To: design team
Subject: kick-off, bed-top knee exerciser

Hospital wards and the firms that hire equipment to recovering patients at home have asked us for a knee continuous passive motion machine. It lies on the bed and slowly bends and straightens a resting leg after surgery. We expect to build 600 a year.

**What it must do**
- Move the knee from straight to 130°, against a stiff joint of 30 N m, with a leg of 13.5 kg on it.
- Average up to 150° a minute over a stroke, as the therapist sets it.
- Fit legs of 290 to 450 mm from hip to knee and 360 to 550 mm from knee to sole.
- Serve the left or the right leg. Staff change it over without tools.
- Work on a soft mattress, which gives no firm support at any one point.

**Safety**
- The patient can stop it by hand at any time, and unplugging the patient's control must also stop it.
- If the angle control fails, the knee must still be stopped within 10° of either end of the range.
- IEC 60601-1 applies. Enclosure IP20.

**Size and supply**
- Stored with the leg section at its shortest and the cords unplugged: at most 1,250 mm long and 400 mm wide, so that it passes ward cupboards and leaves room for the other leg.
- At most 15 kg, as one nurse carries it.
- 230 V mains through a detachable lead with an IEC C13 connector; 65 W for drive and controls.
- Wards stock 25 mm hook-and-loop webbing, and replacement straps must be cut from it.

**Money**
Factory cost should stay under €1,200 a machine, and all tooling together under €40,000. At this volume we won't earn back more. Processes and suppliers are open.

Please come back with a layout, the load cases behind it, and an honest list of what you can't meet.

**Design reasoning**

**What the leg asks of the machine**

Two loads matter: the weight of a 13.5 kg leg, and a joint that resists with 30 N m. The worst moment is the almost straight leg, because any linkage that folds a leg from below has little lever there. I set the working range at -3 to 130°, so that "straight" is truly reached.

The simplest layout is a sled that pushes the heel toward the hip. At the straight leg its push runs along the bones and bends nothing, so the patient's joint would take the force. I choose a frame with its own hip and knee pivots instead. A carriage in a low base pushes two support bars against the thigh frame, 103 mm from the knee and 32 mm under the axes of the thigh bars. The calf frame hinges at the knee and rests on the same bars through two struts, so one drive moves everything. The middle straight of each bar decides the calf's angle. The bar turns relative to the calf, so each strut ends in an acetal ball that rocks in its seat; a rigid sleeve would lock the linkage.

With the shortest thigh I estimate 1,720 N at the carriage. The support bars are 18 x 3 mm alloy steel tube. If one carries all of that, its crest stands 75 mm off the line between its pivots: 129 N m on 459 mm³ is 281 MPa, about 290 with the direct push, and an estimated 305 with the calf's load on the sleeve. S355, with its yield of 355, would have its slimmest margin in the frame here. IEC 60601-1 asks 2.5 against tensile strength, but 470/305 is 1.5, so the bars are bent from soft 25CrMo4 tube, then quenched and tempered to 900 MPa or more: 900/305 is 2.95. They are baked after plating, so that hydrogen doesn't crack them. The 2.5 holds only where loads are well known, so the 305 must be measured.

**One hip post, on the outside**

Posts on both sides would share the load, but the inner one would lie against the groin. So there is one post, on an arm that slides 260 mm along a cross rail. To change legs, staff pull the hip tube out of one thigh bar, shift the arm and plug the tube into the other.

On a mattress the post's rubber foot can't be relied on, so the base must hold the hip up. I put that moment at 117 N m. The rail is a 14 mm square, but at each end of its way the slider also runs onto two 8 mm dowels, 30 mm apart. They take 117/0.030 = 3,900 N each, 78 MPa in shear, past the rail.

The one-sided hip has a price at the carriage. The far bar takes most of the thrust, 188 mm from the screw's axis. With both bushes in the 46 mm crossbar they would stand 38 mm apart, and at a friction of 0.1 the guide would eat 2 x 0.1 x 188/38, the whole thrust: it jams. A steel sleeve sets them 97 mm apart on a 20 mm guide. To save length it runs through a hole in the foot wall into the motor mount. A 14 mm far guide only carries. The ball nut floats between crowned webs, so yaw doesn't bend the screw.

**Screw and motor**

With a bush friction of 0.08 the screw must give 1,720 x (1 + 2 x 0.08 x 188/97), or about 2,260 N. A toothed belt on a 30 mm pulley would need 2,260 x 0.015 = 34 N m. A 12 x 4 ball screw needs 1.6 N m. The worm gear motor gives 1.7 N m, which is 2,400 N at 90 % screw efficiency. The worm locks itself, so the leg stays up without power or a brake, and lying across the base the motor takes 52 mm of length. Paired 7000 bearings hold the screw at the motor end; a 608 floats at the other.

The carriage has 607 mm between its buffers, nearly all of it used by the longest thigh. That, with the walls and motor, fills an 840 mm base; the hip stands beyond it on its arm.

**Fitting the patient**

The thigh telescopes in two stages: a 15 mm rod in a 19 mm tube in a 23 mm bar, from 260 to 500 mm. Friction alone shouldn't hold the thrust, so ball-pointed levers screw into rows of dimples. The calf runs from 450 to 620 mm, and a second pair of sockets takes the foot slides for a child, from 320. Knobs set calf and foot. The supports are ABS troughs on 25 mm straps.

**What 600 a year pays for**

An injection mould for an 840 x 330 mm cover would swallow the tooling budget. The cover is vacuum formed from 4 mm ABS sheet, which asks for 3° of draft and soft corners, and is then routed. The leg supports are draped over a form. Moulds are kept for the sensor cover, foot shell, hand control and keypad. The frames are sawn S355 tube with turned and laser-cut fittings, TIG welded whole in jigs and chrome plated; bushes go in afterwards. The tray and foot bracket are laser-cut and folded aluminium, the walls and crossbar milled.

**Stopping at the right angle**

A potentiometer on the near knee pin sets the reversals. A cam there opens a switch at -5° or 132°, which drops the motor's relay. Hardened pins meet the ends of their grooves at -7° and 135°. With the longest thighs the carriage runs out of stroke just past 130°, before the knee switch opens, so a third switch stands on the hip wall. The potentiometer and both knee switches share one cam; if it broke, the carriage count, the torque limit and, near the straight leg only, the pins would remain. So the knee switches must get their own cam, on the far knee pin, and a second coiled lead up that side. No potentiometer carries a cam there, so its bearing, the switches' plate and cover, and the lead's way into the base still have to be worked out.

A 24 V, 65 W medical supply feeds one main board. Five cores run along the tray, clear of the carriage, and up a coiled lead to the knee. Six go to the hand control; its stop key, or pulling its plug, drops the relay.

**Building and opening it**

Walls, guides, screw, carriage, motor and rail go together on the bench, and that unit is screwed into the wired tray. The cover is lowered over the two blades of the carriage, whose slots are closed by rubber lips. Then come the hip arm, the leg frame on its pins, the sensor, foot, straps and supports. For service, the coiled lead unplugs under the sensor cover, the pins at blades and hip free the leg frame, and six screws free the cover.

**Check against the brief**

- 130° at every thigh length: met by geometry, -3 to 130°; the longest thigh takes 599 of the carriage's 607 mm.
- 30 N m with a 13.5 kg leg: to be tested. The screw needs 94 % of the motor's rating, and bush friction above about 0.1 would use up the rest; the guide sleeve must then be longer or the motor stronger.
- 150° a minute: to be tested under load. The longest thigh needs 599 mm in 53 s, or 11 mm/s; the drive runs 17 mm/s light, but only 7 at full thrust on 65 W. Only the nearly straight leg asks that thrust, at under 2 mm/s.
- Leg lengths: met, 260 to 500 and 320 to 620 mm, for 290 to 450 and 360 to 550.
- Left or right without tools: met, as the thigh bars' levers and the hip knob turn by hand. The thigh levers mustn't be slackened under load, as the frame would fall. They are of the kind that turns its stud only while pressed down, and a label beside each lever, on both thigh bars and the hip tube, says to lift the leg out and hold the frame first; whether staff heed it is to be tested.
- Mattress: the hip's load path is there; sag is to be tested.
- Stop by hand or by unplugging: provided, to be tested.
- Stop within 10°: missed, as long as the potentiometer and the knee switches share one cam. The switches cut the motor 5° past straight and 2° past 130°. If that cam broke, the pins would stop the knee 7° past straight, but can't be relied on at full bend. The drive's lever there is about 0.2 m with a 290 mm thigh and more with a longer one, and its 2,400 N are 1,830 after the guide's friction: 1,830 x 0.2/(2 x 0.0118) = 15,500 N on each pin, or 890 MPa on 5 x 3.5 mm of groove that yields at 355. Pins and grooves must be larger and stand further out.
- IEC 60601-1 and IP20: to be tested. The support bars have 900/305 = 2.95 against the 2.5 asked, if the measured stress bears out the 305; the frame's S355 parts may bear 470/2.5 = 188 MPa at most, and their stresses are still to be worked out. The cover's slots are 10 mm wide, under the 12.5 mm limit.
- Size: met, about 1,130 x 360 mm over handle, knobs and levers, against 1,250 x 400.
- 15 kg: missed. I estimate 17.2 kg, of which the base is 9.4. The stiff guide, bars and hip arm cost that weight, and I would not thin the support bars to win it back. Quick-release pins at blades and hip, and an outside plug on each coiled lead, must split it into about 10 kg of base and hip arm and 7 kg of leg frame; may it be carried so?
- Mains lead, 65 W supply and 25 mm straps: met, with a C14 inlet for the C13 lead, 24 V x 2.7 A = 65 W, and calf and thigh straps 25 mm wide. The foot has slots for the same webbing.
- Factory cost and tooling: not costed. Parts and tools must be priced against €1,200 and €40,000 before release.

The model that follows has neither the knee switches' own cam, the larger stop pins nor the split into two loads, and the levers' labels and the foot's straps aren't drawn. Knee switches, stop pins, weight and costing hold up its release; whether the split settles the weight is for the buyer to say.

design.py (build123d, millimetres) builds the pieces and their assembly, and ends with product, the parts list, where each made piece names the folder of its shop programs. Its other words: bodies: what moves as one, the first standing still; joins: how the copies of a body hold; joints: a tree, each at 0 in the pose drawn; stops: copies that meet at the end of a range; loops: pins that close a linkage; couples: gears, screws, belts and cables; followers: pushed along until they touch; springs: their two ends; cables: drawn only; order: each copy with the way it comes from, and how far; show: about six seconds of the product at work; bends: pressed aside as the other moves; in_place: wound, tied or threaded where it sits; carries: the load of its use; yearly: how many are made in a year; spec: the ratings, loads, sizes and flows of such a product; drives: what moves each axis; tools: tool points with their payload; unit: two parts of one bought reducer or screw; tolerances: datums, sizes and fits that matter, by piece. Part 1 of 4:

FILE: design.py
import functools
import math

from build123d import *


X, Y, Z = Vector(1, 0, 0), Vector(0, 1, 0), Vector(0, 0, 1)
SIDES = (-1, 1)  # near, far
LOW = (Align.CENTER, Align.CENTER, Align.MIN)
HIGH = (Align.CENTER, Align.CENTER, Align.MAX)
PITCH = {2: 0.4, 3: 0.5, 4: 0.7, 5: 0.8, 6: 1, 8: 1.25, 12: 1.75}  # ISO metric coarse
CLEAR = {3: 3.4, 4: 4.5, 5: 5.5, 6: 6.6}  # ISO 273 medium
LEAD_IN, ROD_CHAMFER = 0.5, 1


def sin(angle):
    return math.sin(math.radians(angle))


def cos(angle):
    return math.cos(math.radians(angle))


def tan(angle):
    return math.tan(math.radians(angle))


def heading(angle):
    """The direction that rises by this angle toward the hip."""
    return Vector(cos(angle), 0, sin(angle))


def crossing(a, way_a, b, way_b):
    """Where two lines of the side view meet."""
    return a + way_a * ((b - a).cross(way_b).Y / way_a.cross(way_b).Y)


def at(origin, z=Z, x=None):
    return Location(Plane(origin=origin, x_dir=x, z_dir=z))


# ---------------------------------------------------------------- linkage
FRAME_Y = 130  # both side frames, from the middle
KNEE = Vector(873, 0, 194)
THIGH_SLOPE, CALF_SLOPE, SOLE_LEAN = 19, 13.5, 6.5
KNEE_FLEXION = THIGH_SLOPE - CALF_SLOPE
THIGH_L, CALF_L = 260, 408  # knee to hip and to ankle
DRIVE_AT, LUG_DROP = 103, 32  # the support bars push the thigh here; this pivot and the hip lie under the thigh bar
STRUT_AT = 258
BAR_FOOT = Vector(451, 0, 88)
BAR_RISE, BAR_LEG, BAR_FALL, BAR_TOE = 44, 128, 12, 10  # the support bar's three straights
THIGH = Pos(KNEE) * Rot(0, THIGH_SLOPE, 0)
CALF = Pos(KNEE) * Rot(0, CALF_SLOPE, 0)
DRIVE_PIVOT = (THIGH * Pos(DRIVE_AT, 0, -LUG_DROP)).position
HIP = (THIGH * Pos(THIGH_L, 0, -LUG_DROP)).position
ANKLE = KNEE - heading(-CALF_SLOPE) * CALF_L
SOLE = Pos(ANKLE) * Rot(0, SOLE_LEAN, 0)
BAR_CREST = BAR_FOOT + heading(BAR_RISE) * BAR_LEG
BAR_DIP = crossing(BAR_CREST, heading(-BAR_FALL), DRIVE_PIVOT, heading(BAR_TOE))
STRUT_TOP = KNEE - heading(-CALF_SLOPE) * STRUT_AT
SLEEVE = crossing(BAR_CREST, heading(-BAR_FALL), STRUT_TOP, heading(90 - CALF_SLOPE))
STRUT_L = (SLEEVE - STRUT_TOP).length
STROKE = (-242, 365)  # the carriage's travel between its buffers; the longest thigh uses -240 to 359, and the end switch opens at 362
ROD_TRAVEL, TUBE_TRAVEL, CALF_TRAVEL = 150, 90, (-30, 140)  # thigh 260 to 500, knee to sole 450 to 620
KNEE_TRIP, KNEE_STOP = (-5, 132), (-7, 135)  # beyond the working range of -3 to 130 a switch at each end cuts the motor, and then the hinges stop

# ---------------------------------------------------------------- cover
COVER_L, COVER_W, COVER_WALL, COVER_SHEET = 840, 330, 2.8, 4
BASE_Z = 10  # the underside, on its feet
COVER_DRAFT, FOOT_END_LEAN, COVER_EDGE = 3, 7, 8
SHOULDER_Z, DECK_SLOPE, SHOULDER_ROUND = 57, 17.5, 9
LAND_Y, RIDGE_Y, BRINK_Y, TROUGH_Y = 104, 80, 44, 20  # where the section turns, from the side inward
RIDGE_Z, BRINK_Z, TROUGH_Z, DEEP_TROUGH_Z = 82, 73, 64, 33
HUMP_Z = (94, 101, 104, 107, 108)  # shoulder, land, ridge, brink and middle over the motor
HUMP_FALL, RIDGE_FALL, NOSE_FALL, TROUGH_FALL, TAIL_FALL = (70, 148), (72, 170), (80, 210), (420, 620), (770, 850)
TAIL_DROP = 10
COVER_ROWS = [12, 19, 30, 45, *range(60, 220, 12), 230, 250, 290, 340, 390, *range(420, 650, 30), 660, 700, 740, 770, 792, 810, 821, 828]
SLOT_X, SLOT_W = (152, 822), 10
LIP_X, LIP_W, LIP_T, LIP_GAP = (149, 824), 10.5, 1.2, 0.2  # the lips lie shut, and part round a blade
COVER_SCREW_X, COVER_SCREW_Z, COVER_SCREW_HOLE = (92, 681, 756), 21, 5.5
HANDLE_X, HANDLE_Z, HANDLE_PITCH, HANDLE_NOTCH = 430, 27, 200, 8
HANDLE_L, HANDLE_W, HANDLE_T, HANDLE_CAP_L, HANDLE_STANDS = 242, 24, 6, 35, 2
LEAD_X, LEAD_Y, LEAD_HOLE, SLIT_W = 707, -148, 6, 1.5  # the sensor lead's entry, and the slit that lets its cores in one by one
PANEL_NOTCH = (-137, -34, 53)  # from y, to y, top
NOTCH_R = 3

# ---------------------------------------------------------------- chassis
TRAY_T, TRAY_R, TRAY_X, TRAY_SIDE_H, TRAY_END = 2, 2, (12, 830), 32, 836  # it shuts the cover's whole underside against fingers
TRAY_Y = COVER_W / 2 - COVER_WALL - 0.1
FLOOR_Z = BASE_Z + TRAY_T
PANEL_X, PANEL_W, PANEL_H = COVER_WALL + 0.5, 308, 48  # it leans with the cover's end
INLET_Y, SOCKET_Y, PANEL_Z = -105, -50, 34
INLET_CUT, SOCKET_HOLE = (47.5, 27.5), 16.2  # IEC 60320 C14 snap-in module, GX16 socket
CLINCH_HOLE, STANDOFF_HOLE, STANDOFF_H = 5.4, 4.2, 10
FEET = [(x, side * 140) for x in (32, 795) for side in SIDES]
DRAIN_D, DRAINS = 5, [(x, side * 120) for x in (190, 450, 710) for side in SIDES]  # for what gets past the lips
EARTH_STUD = (106, -138)
CLIP_STUDS = [(x, -142) for x in (200, 440, 650, 735)]
MAINS_D, MAINS_STUDS = 5, [(38, y) for y in (-22, 40)]  # the sheathed cable from inlet to supply
SUPPLY_AT, SUPPLY_SIZE, SUPPLY_HOLES, M3_TAP = (80, 108), (109, 52, 33.5), (76, 40), 4
BOARD_AT, BOARD_SIZE, BOARD_HOLES, BOARD_T = (92, 27), (86, 88), (76, 78), 1.6
BOARD_Z = BASE_Z + STANDOFF_H
BOARD_PLUGS = {"supply": (18, 37, 2, 3.96), "motor": (-18, -37, 2, 3.96), "sensor": (23, -38, 5, 2.5), "control": (3, -38, 6, 2.5), "encoder": (33, 14, 4, 2.5)}  # x, y, ways, pitch

# ---------------------------------------------------------------- drive
AXIS_Z, SCREW_Y, GUIDE_Y = 32, -58, 96
NEAR_GUIDE_D, FAR_GUIDE_D, GUIDE_TAP = 20, 14, 18
NEAR_GUIDE_BORE, REDUCER_D, REDUCER_L = 10, 12, 15  # the near guide is a hollow shaft, with a threaded bush in each end
FOOT_WALL_X, FOOT_WALL_T, FOOT_WALL_W, FOOT_WALL_H, FOOT_WALL_SEAT, SLEEVE_HOLE = 140, 20, 256, 45, 10, 33
FOOT_WALL_DIP, FOOT_WALL_DIP_H = (-18, 80), 20
HIP_WALL_X, HIP_WALL_T, HIP_WALL_SEAT = 819, 14, 6
HIP_WALL_EDGE = [(156, 30), (104, 37), (48, 37), (28, 15)]  # y and height of its upper edge, notched for the cover's trough
HIP_WALL_TAB = [(-108, 48), (-124, 48), (-128, 33.5)]  # it carries the end switch
FOOT_WALL_SCREWS, HIP_WALL_SCREWS, WALL_TAP = (-76, -10, 30, 70, 120), (-134, -116, -77, 55, 77, 116, 134), 12  # the tray takes the hip's moment by them, against the guides
DOWEL_D, DOWEL_L, DOWEL_DEEP, DOWEL_PRESS = 5, 14, 8, 0.03
AXIS_H = AXIS_Z - FLOOR_Z
THRUST_BEARING, TAIL_BEARING = (10, 26, 8), (8, 22, 7)  # 7000 and 608
THRUST_SHOULDER, SHIM_T, M4_TAP = 22, 2, 14
SCREW_D, SCREW_LEAD, SCREW_JOURNAL, SCREW_THREAD, SCREW_END, SCREW_TAIL = 12, 4, 26, 9, 21, 10
SCREW_X = FOOT_WALL_X + 2 * THRUST_BEARING[2]
SCREW_L = HIP_WALL_X + 1 - SCREW_X
NUT_W, NUT_L, NUT_EDGE = 24, 30, 3
# One block, dowelled to the foot wall, centres the motor on the screw, shuts the thrust bearings in and seats the near guide. Its sizes are from the screw's axis.
MOUNT_L, MOUNT_W, MOUNT_H, MOUNT_FLANGE, MOUNT_FLANGE_T = 55, (-58, 23), (-19, 21), (-70, 35), 10
MOUNT_GUIDE, MOUNT_FLOOR, MOUNT_SEAT = (-GUIDE_Y - SCREW_Y, 0), 12, 7
MOUNT_SCREWS, MOUNT_DOWELS = [(y, z) for y in (-64, 29) for z in (-11, 13)], [(y, 1) for y in (-64, 29)]
MOUNT_SLOT = (6, DOWEL_D + 0.02)  # the dowel next to the screw sits in a hole and locates the mount; the other sits in a slot and only clocks it
MOTOR_SCREWS = [(y, z) for y in (-17, 17) for z in (-13, 13)]
MOTOR_X, GUIDE_END = FOOT_WALL_X - MOUNT_L, HIP_WALL_X + HIP_WALL_SEAT
NEAR_GUIDE_L, FAR_GUIDE_L = GUIDE_END - MOTOR_X - MOUNT_FLOOR + MOUNT_SEAT, GUIDE_END - FOOT_WALL_X - FOOT_WALL_T + FOOT_WALL_SEAT
GEARBOX, GEARBOX_BELOW, WORM_OFFSET, CAN_D, CAN_L, CAN_BACK = (48, 68, 38), 19, 30, 52, 72, 26
SHAFT_D, SHAFT_FLAT, SHAFT_OUT, SHAFT_IN = 8, 3, 17, 30
HUB_D, HUB_L, JAW_L = 20, 10, 7
BUFFER_D, BUFFER_BORE, BUFFER_T = 30, 20.5, 3

# ---------------------------------------------------------------- carriage
CROSSBAR_X, CROSSBAR_W, CROSSBAR_H = BAR_FOOT.X - 24.5, 46, 35
RAMP_DEEP, RAMP_ANGLE, END_SWITCH_Y, END_SWITCH_STANDS, M2_TAP = 2, 30, -116, 7, 9  # the crossbar runs in under the end switch, and lifts its plunger
CROSSBAR_DIP, CROSSBAR_DIP_H = (-40, 80), 14  # it passes under the cover's trough
# The nut floats in a window between two crowned webs: it takes thrust alone, however the carriage yaws.
WINDOW_W, WINDOW_PLAY, WINDOW_CROWN, WINDOW_R, WEB_HOLE = 28, 0.1, 50, 4.5, 16
NEAR_BUSH, FAR_BUSH, PIVOT_BUSH, KNEE_BUSH = (20, 23, 11.5, 30), (14, 16, 12, 22), (6, 8, 4, 12), (10, 12, 12, 18)  # bore, outside, length, flange
# The bar on the hip rod's side takes most of the thrust. The near guide steers the carriage against that, by two bushes far apart; the far one only carries.
GUIDE_SLEEVE_D, GUIDE_SLEEVE_L, GUIDE_SLEEVE_BORE, GUIDE_SLEEVE_SEAT, GUIDE_SLEEVE_PRESS = 30, 60, 22, 28, 0.06
BUSH_FLANGE_T = 1  # of the pivots' and the knee's bushes
LUG_T, LUG_R = 6, 8  # each lug has a bush in each face
CROSSBAR_L = 2 * FRAME_Y - LUG_T
BLADE_SCREW_PITCH, BLADE_DOWEL_PITCH, BLADE_BASE_H, BLADE_WAIST = 13, 32, 28, (2, -18)  # the waist clears the slot's end

# ---------------------------------------------------------------- hip arm
RAIL_X, RAIL_W, RAIL_R, RAIL_SEAT = 870, 14, 2, 8  # square, so that the base holds the hip up on a mattress too
RAIL_POCKET, RAIL_HOLE = RAIL_W + 0.05, RAIL_W + 0.15  # in the blocks, and through the slider
BLOCK_Y, BLOCK_L, BLOCK_H, BLOCK_T, BLOCK_R = 144, 59, 30, 12, 5  # BLOCK_Y: their inner faces
BLOCK_X, RAIL_Z = HIP_WALL_X + HIP_WALL_T, FLOOR_Z + BLOCK_H / 2
BLOCK_SCREWS, BLOCK_TAP = (6, 24), 13  # above the block's underside
# At either end of the rail the slider runs onto two dowels in the block. They take the hip's moment, 117 N m on a mattress, past the rail and its pockets.
KEY_PIN, KEY_PIN_L, KEY_PIN_DEEP, KEY_PIN_PITCH, KEY_PIN_HOLE = 8, 20, 8, 30, 8.1
RAIL_L = 2 * (BLOCK_Y + RAIL_SEAT)
SLIDER_X, SLIDER_Z, SLIDER_EDGE = (-24, 24), (-12, 36), 2  # from the rail's axis
SLIDER_W = 2 * (BLOCK_Y - FRAME_Y)
ARM_H, ARM_W, ARM_WALL, ARM_R, ARM_X = 20, 18, 2.5, 3, 846
ARM_RISE = (RAIL_W + ARM_H) / 2  # the knob's stud passes through the arm's upper wall and presses the lower one onto the rail
ARM_PLAY, ARM_RELIEF = 0.2, 0.4  # the arm's way through the slider is deepened, so that the rail takes all the clamping force
ARM_HOLE, HIP_STUD_L = 6.2, 28  # the arm's only hole lies inside the slider
POST_D, POST_SLOT_DEEP, POST_SLOT_LEAN = 20, 9.5, 56  # the slot's floor falls away from the arm, and leaves the post whole behind the weld
POST_H = HIP.Z - BASE_Z

# ---------------------------------------------------------------- leg frame
BAR_D, BAR_WALL, BAR_BEND = 18, 3, 54
FORK_L, FORK_FLATS, FORK_FLAT_L, FORK_SLOT, FORK_SLOT_DEEP = 22, 16, 10, LUG_T + 2 * BUSH_FLANGE_T + 0.2, 11
SPIGOT_L, SPIGOT_PLAY, FORK_PRESS = 14, 0.1, 0.06  # the forks are knurled, and pressed in and pinned once the sleeve is on the bar
FORK_PIN, FORK_PIN_L, FORK_PIN_AT, FORK_PIN_HOLE, FORK_PIN_PRESS = 4, 14, 7, 4.1, 0.025  # driven in flush from below
PIN_D, PIN_HEAD, PIN_HEAD_T, PIN_GRIP, PIN_GROOVE, PIN_GROOVE_W, PIN_TAIL = 5.98, 10, 1.8, 16.2, 5, 0.75, 1.7  # groove for DIN 6799 5
STRUT_D, STRUT_WALL = 15, 1.5
RING_D, RING_BORE, RING_L = 30, 27, 23
BALL_D, BALL_L, BALL_BORE = 24, 12, 18.3
CUP_FLANGE_T, CUP_SEAT, CUP_MOUTH, CUP_PLAY, CUP_PRESS = 1.5, 4.5, 25.4, 0.2, 0.05
CALF_D, THIGH_D, HIP_TUBE_D, HIP_ROD_D, TUBE_WALL = 20, 23, 19, 15, 1.8
BAR_START, THIGH_END, CALF_END = 27, 201, 373  # from the knee
KNUCKLE_R, KNUCKLE_T, KNUCKLE_CUT, KNUCKLE_ROOT, BARREL_END = 16, 12, 17, 2, 20
NECK_CORNER, NECK_R, NECK_END = (5.5, -17.5), 4, 26.5  # the neck is waisted only in the plane in which the knee folds, and keeps its width along the pin
KNEE_PIN_D, KNEE_HEAD, KNEE_HEAD_FLATS, KNEE_FLATS_START, KNEE_HEAD_END = 9.98, 16, 13, 13.6, 16.5
KNEE_FLOAT, KNEE_SHANK, KNEE_PRESS, KNEE_HOLE, KNEE_RECESS = 0.2, 9, 0.025, (3, 3.9), (8, 3.2)
CROSS_PIN, CROSS_PIN_L, CROSS_PIN_AT = 3, 24, 5.5  # it clocks the knee pin, and so the sensor, to the thigh
STOP_PIN, STOP_PIN_L, STOP_PIN_OUT, STOP_R, STOP_GROOVE, STOP_GROOVE_DEEP = 5, 12, 4, 11.8, 5.4, 4  # a pin in the thigh's knuckle runs in a groove of the calf's
CAP_D, CAP_T, CAP_EDGE = 28, 5, 4
CAP_STEM, CAP_STEM_L = 3.1, 4.2
BOSS = (12, 12, 9, 1.5, 6)  # across, high, spigot, its length, thread
SENSOR_POST = (9, 12, 7, 1.2, 4)
SENSOR_POSTS = (35, 47)
CALF_KNOB_AT, CALF_KNOB_DIP = 348, 27
SOCKET_AT, SOCKET_L, SOCKET_BOSS_RISE, WEB_T, WEB_W = 187, 44, 55, 5, 8  # the upper sockets take the foot slides for a child: knee to sole from 320
THIGH_LEVER_AT, HIP_LEVER_AT = 161, 238
DIMPLE_R, DIMPLE_DEEP, ROD_STEP, TUBE_STEP = 2.5, 1.2, 10, 30  # each lever's ball point is screwed into one of a row of dimples, so the thigh can't slip
LEVER_UNDONE, LEVER_OUT = 2 * 360, 13 * 360  # two turns lift the ball clear
DRIVE_LUG_ROOT = 28
HIP_HEAD_D, HIP_HEAD, HIP_HEAD_BLEND, HIP_HEAD_PRESS, HIP_NOSE_R = 22, (-13, 5), 5, 0.025, 7  # the hip lug is one piece with the head that grips the rod, so no weld carries its moment
HIP_TUBE_START, HIP_TUBE_END = BAR_START + SPIGOT_L, THIGH_L + HIP_HEAD[0]
HIP_ROD_START, HIP_ROD_END = 42, THIGH_L + HIP_HEAD[1]
BRACE_AT, BRACE_W, BRACE_T, BRACE_R = 150, 44, 5, 136
BRACE_CENTRE = math.sqrt((BRACE_R + BRACE_T / 2) ** 2 + (THIGH_D / 2) ** 2 - FRAME_Y**2)  # above the thigh bars
BRACE_ANGLE = math.degrees(math.atan2(FRAME_Y, BRACE_CENTRE) - math.atan2(THIGH_D / 2, BRACE_R + BRACE_T / 2))
KNOB_D, KNOB_H, KNOB_HUB, KNOB_HUB_H, KNOB_LOBES, STUD_L = 33, 21, 13, 10, 7, 16
LEVER_HUB, LEVER_HUB_H, LEVER_COLLAR, LEVER_DRIVE, LEVER_BUTTON, LEVER_TURNS = 17, 28, (12, 5), (8, 4), (8, 3), (180, 30, 110)
LEVER_ARM = [(2, 19, 11, 15), (15, 27, 10, 10), (31, 35, 11, 7), (48, 40, 12, 7)]  # reach, height, width and depth of its sections

# ---------------------------------------------------------------- knee sensor
SENSOR_PLATE_T, SENSOR_PLATE_EDGE = 2, [(-52, -6), (-26, -17), (-9, -22), (9, -22), (27, -11), (28, 0), (9, 22), (-9, 22), (-52, 6)]
SENSOR_SCREW_HOLE, SENSOR_CLIP_AT, WIRE_HOLE, WIRE_HOLE_AT = 5, (-20, -10), (6, 4), (-14, 12)  # the plate is set true to the pin
SENSOR_Y = CALF_D / 2 + SENSOR_POST[1] + SENSOR_PLATE_T  # the plate's outer face, from the calf bar's axis
POT_HOLE, POT_TAB, POT_TAB_HOLE, POT_BUSH_L, POT_SHAFT_D, POT_SHAFT_L, POT_FLAT = 7.3, 7.8, 3, 5, 6, 10, 1.5
# The cam is also an Oldham coupling: it slides one way on the knee pin's flats and the other way on the potentiometer's shaft, which so bears no side load.
CAM_START, CAM_T, CAM_GROOVE_DEEP, CAM_PLAY, CAM_RECESS, CAM_SLOT_L, CAM_SLOT_R = 14, 7.5, 2.5, 0.05, (13, 2.8), 10, 1.5
CAM_R, CAM_BASE_R, CAM_RAMP, CAM_LAG = 12, 10.4, 14, 6  # the lobe holds both switches shut; each opens CAM_LAG degrees down one ramp of the notch
SWITCH_TURNS = (0, 180)  # the switches for extension and flexion, above and below the pin
SWITCH_SIZE, SWITCH_PITCH, SWITCH_HOLES_Y, SWITCH_SLOT = (13, 6.5, 5.3), 6.5, 18, (3.4, 2.2)  # each knee switch is set in its slots
PLUNGER_D, PLUNGER_OUT, PLUNGER_TRAVEL = 1.8, 1, (-0.9, 1.2)  # as the lobe holds it
KNEE_PLUG_AT, KNEE_PLUG_SIZE = (-25, 6), (9, 10, 4)
HOOD_X, HOOD_R, HOOD_TAIL, HOOD_TAIL_R, HOOD_RIM, HOOD_TOP, HOOD_EDGE, HOOD_WALL, HOOD_DRAFT = 4, 30, 44, 15, -11.5, 8, 5, 2, 3
DOME, DOME_TOP, DOME_EDGE, DOME_BLEND = (29, 26), 17, 7, 6
HOOD_SCREWS = [(-SENSOR_POSTS[0], 0, 5.5), (20, -6, 12.5)]  # x, y, the head's seat
HOOD_BOSS, HOOD_RECESS, HOOD_NOTCH, HOOD_NOTCH_X, HOOD_NOTCH_Z = 8, 8.6, 5.6, -30, -2.6
LEAD_D, COIL_D, COIL_PITCH, COIL_SAG, COIL_START, COIL_TAIL, COIL_END = 4, 16, 4.6, 15, 3, 22, (-30, -22, -5.2)
COLLAR_SIZE, COLLAR_T, COLLAR_NECK, COLLAR_BARB = (13, 8), 1.5, 5, 0.8
COIL_PHASE, LEAD_INSIDE = 160, 5

# ---------------------------------------------------------------- foot
SLIDE_D, SLIDE_WALL, SLIDE_L, SLIDE_PAST = 16, 1.5, 260, 11
QUADRANT_R, QUADRANT_T, QUADRANT_BELOW, ARC_R, ARC_W, ARC_ENDS, STUD_ANGLE = 35, 3, 19, 25, 7, (46, 183), 150
QUADRANT_WEB = (SLIDE_PAST + CALF_L - CALF_END + CALF_TRAVEL[0], 11, 3)  # it sets the quadrant in, to pass the calf bar and the socket
ANKLE_PIN, ANKLE_HOLE, ANKLE_THREAD, ANKLE_FLOAT, ANKLE_SPACER = 8, 8.2, 5, 0.2, (14, 12)
BRACKET_T, BRACKET_R, BRACKET_BACK = 3, 4, -79  # from the ankle's axis
BRACKET_Y = FRAME_Y - SLIDE_D / 2 - QUADRANT_WEB[2] - QUADRANT_T
BACK_W, BACK_Z, BACK_R, BACK_SHOULDER = 96, (-28, 236), 14, 120
ARM_ROOT, ARM_EDGE = (20, 95), [(-8, -20), (20, -4), (-14, 58)]
ANKLE_STUD = (ARC_R * cos(STUD_ANGLE - CALF_SLOPE + SOLE_LEAN), ARC_R * sin(STUD_ANGLE - CALF_SLOPE + SOLE_LEAN))
SOLE_T, SOLE_R, SOLE_W, SOLE_WAIST, SOLE_Z = 2, 2, 128, 112, (-26, 197)
SOLE_EARS = [(99, 197, 25), (-26, 34, 38)]  # from, to and height of the strap guides
EAR_SLOT, EAR_SLOT_EDGE, EAR_R = 4, 9, 6
SHELL_W, SHELL_HEEL, SHELL_WALL, SHELL_ROUND, SHELL_DRAFT = 106, -46, 3.5, 14, 8
SHELL_RIM = [(-62, 84), (-25, 75), (58, 54), (110, 43), (200, 31), (262, 26)]  # along the sole, and depth
SHELL_TOE, SHELL_LAND = 274, 2.4
SHELL_SCREWS = (40, 150)

# ---------------------------------------------------------------- leg supports
PAD_R, PAD_T, PAD_DEEP, PAD_ANGLE, PAD_CORNER = 128, 4, 50, 54, 16
CALF_PAD, THIGH_PAD = (118, 341), (15, 160)
STRAP_W, STRAP_T, STRAP_LAY, STRAP_SAG = 25, 1.2, 1.25, 4  # STRAP_LAY: from layer to layer
STRAP_LAP, STRAP_EYE = 18, 80  # degrees of hook and loop under the support, and of the eye round the near bar
CALF_STRAPS, THIGH_STRAPS = (140, 278), (75, 136)
CALF_TAIL, THIGH_TAIL = (30, 78), (30, 68)

# ---------------------------------------------------------------- hand control
CONTROL_L, HEAD_L, HEAD_W, GRIP_W, CONTROL_H, CONTROL_R, CONTROL_WALL, CONTROL_DRAFT = 172, 64, 108, 74, 52, 8, 2.5, 2
CONTROL_RIM, CONTROL_LAP, CONTROL_EDGE, CONTROL_ROOT = 15, 3, 3.5, 0.8
CONTROL_BOARD_Z, CONTROL_BOARD_INSET, CONTROL_WELL = 36.8, 6, (7.4, 6.2)
CONTROL_SCREWS = [(x, side * y) for x, y in ((52, 40), (158, 23)) for side in SIDES]
DISPLAY_X, DISPLAY_CUT, DISPLAY_VIEW, DISPLAY_PINS = 27, (25, 72), (17, 66), (-15.5, -13)
DISPLAY_HOLES, DISPLAY_HOLE, DISPLAY_STANDS, DISPLAY_H = (31, 75), 2.7, 3, 7.6  # the 1602 module's four M2.5 screws and spacers
PANE_SIZE, PANE_T, PANE_R, PANE_PLAY = (31, 78), 1, 2, 0.2  # a clear pane is glued into a rebate, and the fascia seals its edge
KEYS = [*((x, y, 11, 14) for x in (80, 98, 116) for y in (-20, 0, 20)), (138, -15, 14, 24), (138, 15, 14, 24)]  # x, y, length, width; the last two start and stop
MAT_AT, MAT_SIZE, MAT_POSTS = (110, 0), (80, 62), [(x, y) for x in (89, 126) for y in (-28, 28)]
KEY_PLAY, KEY_RISE, KEY_WALL, KEY_TOP, MAT_SQUEEZE, FILM_T = 0.3, 2.2, 1.2, 3, 0.5, 0.5
CONTROL_PLUG_X, CORD_Z, CORD_NECK, CORD_D, SLEEVE_L = 126, 23.5, 8, 5, 14  # the base shuts the cord's sleeve into its notch
SHUT_OFF_DRAFT = 5  # of that notch's flanks, and of the steel that shuts it in the mould
CONTROL = Pos(165, -52, 87.05) * Rot(0, 0, 65) * Rot(0, 0.3, 0) * Rot(10.6, 0, 0)
CORD_CLIP = at((300, 90, 100), (-0.3, 0.9, 0.3), (3, 1, 0))  # it hooks the cord to the bedclothes
MAINS_PLUG = Pos(270, -62, 97.6) * Rot(0, 0, 200) * Rot(107.1, 0, 0) * Rot(0, 0, -25.9)


# ================================================================ features
def tapped(d, depth):
    """A blind tapped hole, drilled three pitches deeper."""
    Hole(d / 2, depth)
    Hole(round(d - PITCH[d], 1) / 2, depth + 3 * PITCH[d])


def seat(d, depth=None):
    """A bore with a lead-in."""
    Hole(d / 2, depth)
    Cone(d / 2, d / 2 + LEAD_IN, LEAD_IN, align=HIGH, mode=Mode.SUBTRACT)


def countersunk(d, depth=None):
    """A hole for an ISO 10642 screw."""
    CounterSinkHole(CLEAR[d] / 2, 1.12 * d, depth, 90)


def outline(points, plane=Plane.XZ):
    """A closed sketch; a third number is the radius of the arc that ends in that point, positive if it bulges to the left."""
    with BuildSketch(plane) as sketch:
        with BuildLine():
            for a, b in zip(points, [*points[1:], points[0]]):
                RadiusArc(a[:2], b[:2], b[2]) if len(b) > 2 else Line(a[:2], b)
        make_face()
    return sketch.sketch


def rounded(points, radius, plane=Plane.XY):
    """A polygon with rounded corners."""
    with BuildSketch(plane) as sketch:
        Polygon(*points, align=None)
        fillet(sketch.vertices(), radius)
    return sketch.sketch


def band(start, angle, steps, thickness, plane):
    """The section of a bent strip. It follows its middle line: a length, or a radius and a turn to the left."""
    p, left, right = Vector(start), [], []
    for step in [0, *steps]:
        radius, turn = step if isinstance(step, tuple) else (0, 0)
        side = math.copysign(1, turn)
        for _ in range(2 if turn else 1):
            if turn:
                p += Vector(cos(angle + turn / 4), sin(angle + turn / 4)) * (2 * radius * sin(abs(turn) / 4))
                angle += turn / 2
            else:
                p += Vector(cos(angle), sin(angle)) * step
            n = Vector(-sin(angle), cos(angle)) * (thickness / 2)
            left.append((p + n, turn and thickness / 2 - side * radius))
            right.append((p - n, turn and side * radius + thickness / 2))
    points = [(q.X, q.Y, r) if r else (q.X, q.Y) for q, r in left]
    points += [(q.X, q.Y, r) if r else (q.X, q.Y) for (q, _), (_, r) in zip(right[::-1], [(p, 0), *right[::-1]])]
    return outline(points, plane)


def trough(radius, angle):
    """The middle line of a rolled strip that hangs under the origin, this far round to each side."""
    return (-radius * sin(angle), -radius * cos(angle)), -angle, [(radius, 2 * angle)]


def channel(width, height, thickness, radius, angle, plane):
    """The section of a U, by its outside sizes; the outside of its back lies on the sketch's x axis."""
    setback = (radius + thickness) * tan(angle / 2)
    leg, flat, bend = height / sin(angle) - setback, width - 2 * setback, (radius + thickness / 2, angle)
    start = (-flat / 2 - bend[0] * sin(angle) - leg * cos(angle), radius + thickness - bend[0] * cos(angle) + leg * sin(angle))
    return band(start, -angle, [leg, bend, flat, bend, leg], thickness, plane)


def rod_outline(d, length, edge):
    return [(0, length), (d / 2 - edge, length), (d / 2, length - edge), (d / 2, edge), (d / 2 - edge, 0), (0, 0)]


def tube(d, wall, length):
    Cylinder(d / 2, length, align=LOW)
    Cylinder(d / 2 - wall, length, align=LOW, mode=Mode.SUBTRACT)


# ================================================================ cover
def ease(x, run):
    t = min(max((x - run[0]) / (run[1] - run[0]), 0), 1)
    return t * t * (3 - 2 * t)


def side_y(z):
    return COVER_W / 2 - (z - BASE_Z) * tan(COVER_DRAFT)


def deck_z(y):
    return SHOULDER_Z + (side_y(SHOULDER_Z) - abs(y)) * tan(DECK_SLOPE)


def on_side(x, z, side, depth=0.0):
    """A place on the cover's side wall, or that far under it, facing out."""
    out = Vector(0, side * cos(COVER_DRAFT), sin(COVER_DRAFT))
    return at(Vector(x, side * side_y(z), z) - out * depth, out, X)


def on_deck(x, y):
    return at((x, y, deck_z(y)), Vector(0, math.copysign(sin(DECK_SLOPE), y), cos(DECK_SLOPE)), X)


def cover_line(x):
    """The cover's section at x: side wall, shoulder, the land of the slot, ridge and trough."""
    tail, deep = TAIL_DROP * ease(x, TAIL_FALL), ease(x, TROUGH_FALL)
    deck = (SHOULDER_Z, deck_z(LAND_Y), RIDGE_Z - tail, BRINK_Z - tail, TROUGH_Z + (DEEP_TROUGH_Z - TROUGH_Z) * deep)
    z = [high + (low - high) * ease(x, run) for high, low, run in zip(HUMP_Z, deck, (HUMP_FALL, HUMP_FALL, RIDGE_FALL, NOSE_FALL, NOSE_FALL))]
    corners = [Vector(side_y(0), 0), *map(Vector, zip((side_y(z[0]), LAND_Y, RIDGE_Y, BRINK_Y, TROUGH_Y), z)), Vector(0, z[-1])]
    points = corners[:1]
    for a, b, c, blend, parts in zip(corners, corners[1:], corners[2:], (SHOULDER_ROUND, 9, 11, 11, 10), (5, 5, 1, 2, 2)):
        start, p, q = points[-1], b + (a - b).normalized() * blend, b + (c - b).normalized() * blend
        points += [start + (p - start) * (k / parts) for k in range(1, parts)]
        points += [p * (1 - t) ** 2 + b * (2 * t * (1 - t)) + q * t**2 for t in (0, 0.25, 0.5, 0.75, 1)]
    return [*points, corners[-1], *(Vector(-p.X, p.Y) for p in points[::-1])]


def cover_section(x, wall, inset=0.0):
    points, behind, ahead = cover_line(x), cover_line(x - 0.5), cover_line(x + 0.5)
    even = [(a + b) / 2 for a, b in zip(cover_line(0), cover_line(COVER_L))]
    lean = tan(FOOT_END_LEAN) * (1 - ease(x, (15, 60))) - tan(COVER_DRAFT) * ease(x, (760, 825))
    spots, run = [], [0]
    for k, p in enumerate(points):
        near = points[max(k - 1, 0) : k + 2]
        way = sum(((b - a) / (b - a).length ** 2 for a, b in zip(near, near[1:])), Vector()).normalized()
        out = Vector(way.Y, -way.X)
        q = p - out * (inset + wall * math.hypot(1, (ahead[k] - behind[k]).dot(out)))
        spots.append(Vector(x + lean * (q.Y - BASE_Z), q.X, q.Y))
    for a, b in zip(even, even[1:]):
        run.append(run[-1] + (b - a).length)
    return Wire([Edge.make_spline(spots, parameters=run), Edge.make_line(spots[-1], spots[0])])


@functools.cache
def cover_body(wall):
    """The cover's outer shape, or what lies one wall inside it."""
    edge = [((COVER_EDGE - wall) * (1 + sin(a) - sin(80)), (COVER_EDGE - wall) * (1 - cos(a))) for a in range(0, 81, 20)]
    foot_end = [cover_section(COVER_EDGE - d, wall, inset) for d, inset in edge[::-1]]
    hip_end = [cover_section(COVER_L - COVER_EDGE + d, wall, inset) for d, inset in edge]
    return Solid.make_loft([*foot_end, *(cover_section(x, wall) for x in COVER_ROWS), *hip_end])


HANDLE_SCREWS = [HANDLE_X + side * HANDLE_PITCH / 2 for side in SIDES]
COVER_SCREWS = [(x, COVER_SCREW_Z, side) for side in SIDES for x in COVER_SCREW_X]
BLOCK_NOTCHES = [(side * (BLOCK_Y + BLOCK_T / 2) - BLOCK_T / 2 - 1.5, side * (BLOCK_Y + BLOCK_T / 2) + BLOCK_T / 2 + 1.5, FLOOR_Z + BLOCK_H + NOTCH_R) for side in SIDES]


def make_cover():
    with BuildPart() as cover:
        add(cover_body(0))
        add(cover_body(COVER_WALL), mode=Mode.SUBTRACT)
        split(bisect_by=Plane.XY.offset(BASE_Z))
        with BuildSketch(Plane.XY.offset(SHOULDER_Z)):  # slots for the carriage's blades
            with Locations(*[(sum(SLOT_X) / 2, side * FRAME_Y) for side in SIDES]):
                SlotOverall(SLOT_X[1] - SLOT_X[0], SLOT_W)
        extrude(amount=RIDGE_Z - SHOULDER_Z, mode=Mode.SUBTRACT)
        with BuildSketch(Plane.XZ.offset(COVER_W / 2)):  # the cover drops over the handle's screws
            with Locations(*[(x, 0) for x in HANDLE_SCREWS]):
                SlotCenterToCenter(2 * HANDLE_Z, HANDLE_NOTCH, rotation=90)
        extrude(amount=-6, mode=Mode.SUBTRACT)
        with Locations((LEAD_X, (LEAD_Y - COVER_W / 2) / 2 - 1, 0)):
            Box(SLIT_W, COVER_W / 2 + LEAD_Y, RIDGE_Z, align=LOW, mode=Mode.SUBTRACT)
        for x, notches in ((-1, [PANEL_NOTCH]), (COVER_L - 13, BLOCK_NOTCHES)):
            with BuildSketch(Plane.YZ.offset(x)):
                for y0, y1, top in notches:
                    with Locations(((y0 + y1) / 2, 0)):
                        RectangleRounded(y1 - y0, 2 * top, NOTCH_R)
            extrude(amount=14, mode=Mode.SUBTRACT)
        with Locations(on_deck(LEAD_X, LEAD_Y)):
            Hole(LEAD_HOLE / 2, COVER_SHEET)
        with Locations(*[on_side(*place) for place in COVER_SCREWS]):
            Hole(COVER_SCREW_HOLE / 2, COVER_SHEET)
    return cover.part


def make_slot_lip():
    with BuildPart() as lip:
        Box(LIP_X[1] - LIP_X[0], LIP_W, LIP_T, align=LOW)
    return lip.part


# ================================================================ chassis and drive
def corners(centre, size):
    return [(centre[0] + a * size[0] / 2, centre[1] + b * size[1] / 2) for a in SIDES for b in SIDES]


WALL_SCREWS = [*((FOOT_WALL_X + FOOT_WALL_T / 2, y) for y in FOOT_WALL_SCREWS), *((HIP_WALL_X + HIP_WALL_T / 2, y) for y in HIP_WALL_SCREWS)]
FLOOR_HOLES = [
    (CLINCH_HOLE, FEET), (CLEAR[5], WALL_SCREWS), (CLEAR[3], corners(SUPPLY_AT, SUPPLY_HOLES)), (STANDOFF_HOLE, corners(BOARD_AT, BOARD_HOLES)),
    (4, [EARTH_STUD, *CLIP_STUDS, *MAINS_STUDS]), (DRAIN_D, DRAINS),
]
SIDE_HOLES = [(CLINCH_HOLE, COVER_SCREWS), (CLEAR[4], [(x, HANDLE_Z, -1) for x in HANDLE_SCREWS])]
TRAY_UNDER = COVER_W / 2 - TRAY_Y  # the tray's sides, under the cover's outside


def on_panel(y, depth=0.0):
    """A place on the tray's inlet panel, or that far behind it, facing out; x is up."""
    out = heading(180 - FOOT_END_LEAN)
    return at(Vector(PANEL_X + (PANEL_Z - BASE_Z) * tan(FOOT_END_LEAN), y, PANEL_Z) - out * depth, out, heading(90 - FOOT_END_LEAN))


def make_tray():
    angle = 90 + FOOT_END_LEAN
    setback = (TRAY_R + TRAY_T) * tan(angle / 2)
    with BuildPart() as tray:
        extrude(channel(2 * TRAY_Y, TRAY_SIDE_H, TRAY_T, TRAY_R, 90 + COVER_DRAFT, Plane((TRAY_X[0], 0, BASE_Z), Y, X)), TRAY_X[1] - TRAY_X[0], dir=X)
        ends = [TRAY_END - PANEL_X - setback, (TRAY_R + TRAY_T / 2, -angle), PANEL_H / sin(angle) - setback]
        extrude(band((TRAY_END, BASE_Z + TRAY_T / 2), 180, ends, TRAY_T, Plane.XZ), PANEL_W / 2, both=True)
        with BuildSketch(Plane(on_panel(0))):
            with Locations((0, INLET_Y)):
                RectangleRounded(*INLET_CUT[::-1], 1)
            with Locations((0, SOCKET_Y)):
                Circle(SOCKET_HOLE / 2)
        extrude(amount=-TRAY_T, mode=Mode.SUBTRACT)
        for d, places in FLOOR_HOLES:
            with Locations(*[(x, y, FLOOR_Z) for x, y in places]):
                Hole(d / 2, TRAY_T + 1)
        for d, places in SIDE_HOLES:
            with Locations(*[on_side(*place, TRAY_UNDER) for place in places]):
                Hole(d / 2, TRAY_T + 1)
    return tray.part


def make_foot_wall():
    """Its motor side lies on z = 0; x runs across the machine, y up."""
    with BuildPart() as wall:
        Box(FOOT_WALL_W, FOOT_WALL_H, FOOT_WALL_T, align=(Align.CENTER, Align.MIN, Align.MIN))
        with Locations((FOOT_WALL_DIP[0], FOOT_WALL_DIP_H)):
            Box(FOOT_WALL_DIP[1] - FOOT_WALL_DIP[0], FOOT_WALL_H, FOOT_WALL_T, align=Align.MIN, mode=Mode.SUBTRACT)
        with Locations((-GUIDE_Y, AXIS_H, FOOT_WALL_T)):
            Hole(SLEEVE_HOLE / 2)
        with Locations((GUIDE_Y, AXIS_H, FOOT_WALL_T)):
            seat(FAR_GUIDE_D, FOOT_WALL_SEAT)
        with Locations(at((GUIDE_Y, AXIS_H, 0), -Z)):
            countersunk(6)
        with Locations(at((SCREW_Y, AXIS_H, 0), -Z)):
            seat(THRUST_BEARING[1], 2 * THRUST_BEARING[2])
            Hole(THRUST_SHOULDER / 2)
        with Locations(*[at((SCREW_Y + y, AXIS_H + z, 0), -Z) for y, z in MOUNT_SCREWS]):
            tapped(5, WALL_TAP)
        with Locations(*[at((SCREW_Y + y, AXIS_H + z, 0), -Z) for y, z in MOUNT_DOWELS]):
            Hole((DOWEL_D - DOWEL_PRESS) / 2, DOWEL_DEEP + 2)
        with Locations(*[at((y, 0, FOOT_WALL_T / 2), -Y) for y in FOOT_WALL_SCREWS]):
            tapped(5, WALL_TAP)
    return wall.part


def hip_wall_outline():
    half = [(HIP_WALL_EDGE[0][0], 0), *HIP_WALL_EDGE]
    near = [(-y, h) for y, h in half[::-1]]
    return rounded([*half, *near[:3], *HIP_WALL_TAB, *near[3:]], 3)


BLOCK_HOLES = [(side * (BLOCK_Y + BLOCK_T / 2), h) for side in SIDES for h in BLOCK_SCREWS]
END_SWITCH_Z = AXIS_Z + CROSSBAR_H / 2 - CAM_R  # the crossbar presses the plunger as far as the knee's cam does
END_SWITCH_HOLES = [(END_SWITCH_Y + side * SWITCH_PITCH / 2, END_SWITCH_Z + SWITCH_HOLES_Y - FLOOR_Z) for side in SIDES]


def make_hip_wall():
    """Its inner side lies on z = 0; x runs across the machine, y up."""
    with BuildPart() as wall:
        extrude(hip_wall_outline(), HIP_WALL_T)
        for side, d in zip(SIDES, (NEAR_GUIDE_D, FAR_GUIDE_D)):
            with Locations(at((side * GUIDE_Y, AXIS_H, 0), -Z)):
                seat(d, HIP_WALL_SEAT)
        with Locations(*[(side * GUIDE_Y, AXIS_H, HIP_WALL_T) for side in SIDES]):
            countersunk(6)
        with Locations(at((SCREW_Y, AXIS_H, 0), -Z)):
            seat(TAIL_BEARING[1])
        with Locations(*BLOCK_HOLES):
            Hole(CLEAR[6] / 2)
        with Locations(*[at(place, -Z) for place in END_SWITCH_HOLES]):
            tapped(2, M2_TAP)
        with Locations(*[at((y, 0, HIP_WALL_T / 2), -Y) for y in HIP_WALL_SCREWS]):
            tapped(5, WALL_TAP)
    return wall.part


def make_guide(d, length, thread=6, bore=0):
    with BuildPart() as guide:
        revolve(outline(rod_outline(d, length, ROD_CHAMFER)), Axis.Z)
        if bore:
            Hole(bore / 2)
        with Locations((0, 0, length), at((0, 0, 0), -Z)):
            tapped(thread, GUIDE_TAP)
    return guide.part


def mount_slot():
    """It points at the other dowel."""
    with BuildSketch() as slot, Locations(MOUNT_DOWELS[0]):
        SlotOverall(*MOUNT_SLOT)
    return slot.sketch

def make_motor_mount():
    """The motor's face lies on z = 0, round the screw's axis; x runs across the machine, y up."""
    with BuildPart() as mount:
        for (left, right), z in ((MOUNT_W, 0), (MOUNT_FLANGE, MOUNT_L - MOUNT_FLANGE_T)):
            with Locations((left, MOUNT_H[0], z)):
                Box(right - left, MOUNT_H[1] - MOUNT_H[0], MOUNT_L - z, align=Align.MIN)
        with Locations(at((0, 0, 0), -Z)):
            seat(THRUST_SHOULDER)
        with Locations((*MOUNT_GUIDE, MOUNT_L)):
            Hole(SLEEVE_HOLE / 2, MOUNT_L - MOUNT_FLOOR)
            Hole(NEAR_GUIDE_D / 2, MOUNT_L - MOUNT_FLOOR + MOUNT_SEAT)
        with Locations(at(MOUNT_GUIDE, -Z)):
            countersunk(6)
        with Locations(*[at(place, -Z) for place in MOTOR_SCREWS]):
            tapped(4, M4_TAP)
        with Locations(*MOUNT_SCREWS):
            Hole(CLEAR[5] / 2)
        with Locations(MOUNT_DOWELS[1]):
            Hole(DOWEL_D / 2)
        extrude(mount_slot(), MOUNT_L, mode=Mode.SUBTRACT)
    return mount.part


def make_buffer():
    with BuildPart() as buffer:
        tube(BUFFER_D, (BUFFER_D - BUFFER_BORE) / 2, BUFFER_T)
    return buffer.part


def nut_window():
    x, y = (NUT_L + WINDOW_PLAY) / 2 + WINDOW_CROWN - math.sqrt(WINDOW_CROWN**2 - (WINDOW_W / 2) ** 2), WINDOW_W / 2
    with BuildSketch() as window:
        with Locations((0, SCREW_Y)):
            add(outline([(-x, -y, WINDOW_CROWN), (x, -y), (x, y, WINDOW_CROWN), (-x, y)], Plane.XY))
        fillet(window.vertices(), WINDOW_R)
    return window.sketch


def make_crossbar():
    with BuildPart() as bar:
        Box(CROSSBAR_W, CROSSBAR_L, CROSSBAR_H)
        with Locations((0, sum(CROSSBAR_DIP) / 2, CROSSBAR_DIP_H - CROSSBAR_H / 2)):
            Box(CROSSBAR_W, CROSSBAR_DIP[1] - CROSSBAR_DIP[0], CROSSBAR_H, align=LOW, mode=Mode.SUBTRACT)
        front, top = CROSSBAR_W / 2, CROSSBAR_H / 2
        ramp = outline([(front, top), (front - RAMP_DEEP / tan(RAMP_ANGLE), top), (front, top - RAMP_DEEP)])
        extrude(ramp, CROSSBAR_L / 2, dir=-Y, mode=Mode.SUBTRACT)
        extrude(nut_window(), CROSSBAR_H, both=True, mode=Mode.SUBTRACT)
        with Locations(at((-CROSSBAR_W / 2, -GUIDE_Y, 0), -X)):
            seat(GUIDE_SLEEVE_SEAT)
        with Locations(at((CROSSBAR_W / 2, GUIDE_Y, 0), X)):
            seat(FAR_BUSH[1])
        with Locations(at((0, SCREW_Y, 0), X)):
            Hole(WEB_HOLE / 2)
        with Locations(*[at((end * BLADE_SCREW_PITCH / 2, side * CROSSBAR_L / 2, 0), Y * side) for end in SIDES for side in SIDES]):
            tapped(5, WALL_TAP)
        with Locations(*[at((end * BLADE_DOWEL_PITCH / 2, side * CROSSBAR_L / 2, 0), Y * side) for end in SIDES for side in SIDES]):
            Hole((DOWEL_D - DOWEL_PRESS) / 2, DOWEL_DEEP + 2)
    return bar.part


GUIDE_SPIGOT_R = (GUIDE_SLEEVE_SEAT + GUIDE_SLEEVE_PRESS) / 2
GUIDE_SLEEVE_SPIGOT = [(GUIDE_SLEEVE_D / 2, 0), (GUIDE_SPIGOT_R, 0), (GUIDE_SPIGOT_R, LEAD_IN - CROSSBAR_W), (GUIDE_SPIGOT_R - LEAD_IN, -CROSSBAR_W)]


def make_guide_sleeve():
    """It is shrunk through the crossbar up to its shoulder, and carries a bush at each end."""
    with BuildPart() as sleeve:
        revolve(outline([(0, GUIDE_SLEEVE_L), (GUIDE_SLEEVE_D / 2, GUIDE_SLEEVE_L), *GUIDE_SLEEVE_SPIGOT, (0, -CROSSBAR_W)]), Axis.Z)
        Hole(GUIDE_SLEEVE_BORE / 2)
        with Locations((0, 0, GUIDE_SLEEVE_L), at((0, 0, -CROSSBAR_W), -Z)):
            seat(NEAR_BUSH[1], NEAR_BUSH[2])
    return sleeve.part


BLADE_DATUM = (CROSSBAR_X - BAR_FOOT.X, AXIS_Z - BAR_FOOT.Z)  # the crossbar's middle, from the pivot


def on_nose(point, way, r=LUG_R):
    """Where a straight edge from this point runs into a lug's round nose, to the right (1) or to the left (-1) as seen from the point."""
    angle = math.degrees(math.atan2(point[1], point[0]) + way * math.acos(r / math.hypot(*point)))
    return r * cos(angle), r * sin(angle)


def blade_outline():
    x, z = BLADE_DATUM
    toe, heel = (x + CROSSBAR_W / 2, z - BLADE_BASE_H / 2), (x - CROSSBAR_W / 2, z + BLADE_BASE_H / 2)
    return outline([toe, (heel[0], toe[1]), heel, on_nose(heel, -1), (*on_nose(BLADE_WAIST, 1), LUG_R), BLADE_WAIST], Plane.XY)


def make_blade():
    with BuildPart() as blade:
        extrude(blade_outline(), LUG_T / 2, both=True)
        Hole(PIVOT_BUSH[1] / 2)
        with Locations(BLADE_DATUM):
            with GridLocations(BLADE_DOWEL_PITCH, 0, 2, 1):
                Hole(DOWEL_D / 2)
            with GridLocations(BLADE_SCREW_PITCH, 0, 2, 1):
                Hole(CLEAR[5] / 2)
    return blade.part


# ================================================================ hip arm
KEY_PINS = [(side * KEY_PIN_PITCH / 2, 0) for side in SIDES]  # from the rail's axis


def make_rail_block():
    """Its end that seats on the wall lies on x = 0, and the face with the rail's pocket on z = 0."""
    with BuildPart() as block:
        Box(BLOCK_L, BLOCK_H, BLOCK_T, align=(Align.MIN, Align.CENTER, Align.MAX))
        fillet(block.edges().filter_by(Axis.Z).group_by(Axis.X)[-1], BLOCK_R)
        with BuildSketch(), Locations((RAIL_X - BLOCK_X, 0)):
            RectangleRounded(RAIL_POCKET, RAIL_POCKET, RAIL_R)
        extrude(amount=-RAIL_SEAT, mode=Mode.SUBTRACT)
        chamfer(block.faces().sort_by(Axis.Z)[-1].inner_wires()[0].edges(), LEAD_IN)
        with Locations((RAIL_X - BLOCK_X, 0)):
            Hole(CLEAR[4] / 2)
            with Locations(*KEY_PINS):
                Hole((KEY_PIN - DOWEL_PRESS) / 2, KEY_PIN_DEEP + 1)
        with Locations(*[at((0, h - BLOCK_H / 2, -BLOCK_T / 2), -X) for h in BLOCK_SCREWS]):
            tapped(6, BLOCK_TAP)
    return block.part


def make_rail():
    with BuildPart() as rail:
        with BuildSketch():
            RectangleRounded(RAIL_W, RAIL_W, RAIL_R)
        extrude(amount=RAIL_L)
        with Locations((0, 0, RAIL_L), at((0, 0, 0), -Z)):
            tapped(4, M4_TAP)
    return rail.part


ARM_WAY, ARM_WAY_Z = (ARM_W + ARM_PLAY, ARM_H + ARM_PLAY + ARM_RELIEF), ARM_RISE - ARM_RELIEF / 2


def make_slider():
    with BuildPart() as slider:
        with Locations((sum(SLIDER_X) / 2, 0, SLIDER_Z[0])):
            Box(SLIDER_X[1] - SLIDER_X[0], SLIDER_W, SLIDER_Z[1] - SLIDER_Z[0], align=LOW)
        chamfer(slider.faces().sort_by(Axis.Z)[-1].edges(), SLIDER_EDGE)
        with BuildSketch(Plane.XZ):
            RectangleRounded(RAIL_HOLE, RAIL_HOLE, RAIL_R)
        extrude(amount=SLIDER_W, both=True, mode=Mode.SUBTRACT)
        chamfer(slider.faces().sort_by(Axis.Y)[0].inner_wires()[0].edges(), LEAD_IN)
        with BuildSketch(Plane.YZ), Locations((0, ARM_WAY_Z)):
            RectangleRounded(*ARM_WAY, RAIL_R)
        extrude(amount=SLIDER_X[1] - SLIDER_X[0], both=True, mode=Mode.SUBTRACT)
        chamfer(slider.faces().sort_by(Axis.X)[-1].inner_wires()[0].edges(), LEAD_IN)
        with Locations(*[at((x, side * SLIDER_W / 2, z), Y * side) for x, z in KEY_PINS for side in SIDES]):
            seat(KEY_PIN_HOLE, SLIDER_W)
        with Locations((0, 0, SLIDER_Z[1])):
            Hole(3, SLIDER_Z[1] - ARM_RISE)  # M6 for the knob
    return slider.part


ARM_L, ARM_HOLE_AT = HIP.X - ARM_X, HIP.X - RAIL_X


def make_hip_arm():
    """The post's axis crosses it at z = 0, along x."""
    with BuildPart() as arm:
        with BuildSketch():
            RectangleRounded(ARM_H, ARM_W, ARM_R)
            RectangleRounded(ARM_H - 2 * ARM_WALL, ARM_W - 2 * ARM_WALL, ARM_R - ARM_WALL, mode=Mode.SUBTRACT)
        extrude(amount=ARM_L)
        Cylinder(POST_D / 2, 2 * ARM_H, rotation=(0, 90, 0), mode=Mode.SUBTRACT)
        with Locations(at((0, 0, ARM_HOLE_AT), X)):
            Cylinder(ARM_HOLE / 2, ARM_H, align=LOW, mode=Mode.SUBTRACT)
    return arm.part


def fork_jaws(slot_deep, lean=0):
    """Cuts the jaws of a fork whose pin lies along x at z = 0, and whose shank goes down."""
    with Locations(Rot(lean, 0, 0) * Pos(0, 0, -slot_deep)):
        Box(FORK_SLOT, 4 * POST_D, slot_deep + POST_D, align=LOW, mode=Mode.SUBTRACT)
    with Locations(*[(side * (FORK_FLATS + POST_D) / 2, 0, -FORK_FLAT_L) for side in SIDES]):
        Box(POST_D, 2 * POST_D, 2 * POST_D, align=LOW, mode=Mode.SUBTRACT)
    Cylinder(PIVOT_BUSH[0] / 2, 2 * POST_D, rotation=(0, 90, 0), mode=Mode.SUBTRACT)


POST_OUTLINE = [(0, POST_D / 2), (POST_D / 2, 0, POST_D / 2), (POST_D / 2, LEAD_IN - POST_H), (POST_D / 2 - LEAD_IN, -POST_H), (0, -POST_H)]


def make_hip_post():
    with BuildPart() as post:
        revolve(outline(POST_OUTLINE), Axis.Z)
        fork_jaws(POST_SLOT_DEEP, POST_SLOT_LEAN)
        with Locations(at((0, 0, -POST_H), -Z)):
            tapped(4, M4_TAP)
    return post.part


# ================================================================ leg frame
def spigot(d, wall, shoulder, play=SPIGOT_PLAY):
    """The end of a turned piece that goes into a tube."""
    r = d / 2 - wall - play / 2
    return [(d / 2, -shoulder), (r, -shoulder), (r, LEAD_IN - shoulder - SPIGOT_L), (r - LEAD_IN, -shoulder - SPIGOT_L), (0, -shoulder - SPIGOT_L)]


FORK_OUTLINE = [(0, BAR_D / 2), (BAR_D / 2, 0, BAR_D / 2), *spigot(BAR_D, BAR_WALL, FORK_L, -FORK_PRESS)]


def make_fork():
    with BuildPart() as fork:
        revolve(outline(FORK_OUTLINE), Axis.Z)
        fork_jaws(FORK_SLOT_DEEP)
        with Locations(at((0, 0, -FORK_L - FORK_PIN_AT), Y)):
            Hole((FORK_PIN - FORK_PIN_PRESS) / 2)
    return fork.part


BAR_PATH = [heading(BAR_RISE) * FORK_L, BAR_CREST - BAR_FOOT, BAR_DIP - BAR_FOOT, DRIVE_PIVOT - BAR_FOOT - heading(BAR_TOE) * FORK_L]


def make_support_bar():
    with BuildPart() as bar:
        with BuildLine() as path:
            FilletPolyline(*BAR_PATH, radius=BAR_BEND)
        with BuildSketch(Plane(BAR_PATH[0], Y, heading(BAR_RISE))):
            Circle(BAR_D / 2)
            Circle(BAR_D / 2 - BAR_WALL, mode=Mode.SUBTRACT)
        sweep(path=path.line)
        with Locations(at(BAR_PATH[0] + heading(BAR_RISE) * FORK_PIN_AT, heading(BAR_RISE - 90)), at(BAR_PATH[-1] - heading(BAR_TOE) * FORK_PIN_AT, heading(BAR_TOE - 90))):
            Cylinder(FORK_PIN_HOLE / 2, BAR_D, align=LOW, mode=Mode.SUBTRACT)
    return bar.part


PIN_L = PIN_GRIP + PIN_GROOVE_W + PIN_TAIL
PIN_OUTLINE = [(0, PIN_HEAD_T), (PIN_HEAD / 2 - LEAD_IN, PIN_HEAD_T), (PIN_HEAD / 2, PIN_HEAD_T - LEAD_IN), (PIN_HEAD / 2, 0), (PIN_D / 2, 0), (PIN_D / 2, LEAD_IN - PIN_L), (PIN_D / 2 - LEAD_IN, -PIN_L), (0, -PIN_L)]


def make_pivot_pin():
    with BuildPart() as pin:
        revolve(outline(PIN_OUTLINE), Axis.Z)
        with BuildSketch(Plane.XY.offset(-PIN_GRIP)):
            Circle(PIN_HEAD / 2)
            Circle(PIN_GROOVE / 2, mode=Mode.SUBTRACT)
        extrude(amount=-PIN_GROOVE_W, mode=Mode.SUBTRACT)
    return pin.part


def make_drive_lug():
    left, right = ((side * DRIVE_LUG_ROOT / 2, LUG_DROP - THIGH_D / 2) for side in SIDES)
    with BuildPart() as lug:
        extrude(outline([right, on_nose(right, -1), (*on_nose(left, 1), LUG_R), left], Plane.XY), LUG_T / 2, both=True)
        Hole(PIVOT_BUSH[1] / 2)
    return lug.part


HIP_LUG_ROOT = LUG_DROP - (HIP_HEAD_D + HIP_HEAD_BLEND) / 2


def hip_lug_section():
    """Seen along the rod: the head, and the tongue that blends into it."""
    with BuildSketch(Plane.YZ.offset(HIP_HEAD[0])) as section:
        with Locations((LUG_DROP, 0)):
            Circle(HIP_HEAD_D / 2)
            Rectangle(LUG_DROP + HIP_NOSE_R, LUG_T, align=(Align.MAX, Align.CENTER))
        fillet(section.vertices().group_by(Axis.X)[1], HIP_HEAD_BLEND)
    return section.sketch


def hip_lug_side():
    """Seen along the pin: the tongue tapers from the head to its nose."""
    (back, front), top = ((x, HIP_LUG_ROOT) for x in HIP_HEAD), LUG_DROP + HIP_HEAD_D
    return outline([(front[0], top), front, on_nose(front, -1, HIP_NOSE_R), (*on_nose(back, 1, HIP_NOSE_R), HIP_NOSE_R), back, (back[0], top)], Plane.XY)


def make_hip_lug():
    with BuildPart() as lug:
        extrude(hip_lug_section(), HIP_NOSE_R - HIP_HEAD[0], dir=X)
        extrude(hip_lug_side(), HIP_HEAD_D, both=True, mode=Mode.INTERSECT)
        Hole(PIVOT_BUSH[1] / 2)
        with Locations(at((HIP_HEAD[0], LUG_DROP, 0), -X)):
            seat(HIP_ROD_D - HIP_HEAD_PRESS)
    return lug.part


def make_strut():
    """Coped for the sleeve's ring at z = 0 and for the calf bar above; both lie along x."""
    with BuildPart() as strut:
        tube(STRUT_D, STRUT_WALL, STRUT_L)
        for d, z in ((RING_D, 0), (CALF_D, STRUT_L)):
            with Locations((0, 0, z)):
                Cylinder(d / 2, 2 * STRUT_D, rotation=(0, 90, 0), mode=Mode.SUBTRACT)
    return strut.part


def make_sleeve_ring():
    with BuildPart() as ring:
        Cylinder(RING_D / 2, RING_L)
        with Locations((0, 0, RING_L / 2), at((0, 0, -RING_L / 2), -Z)):
            seat(RING_BORE)
    return ring.part
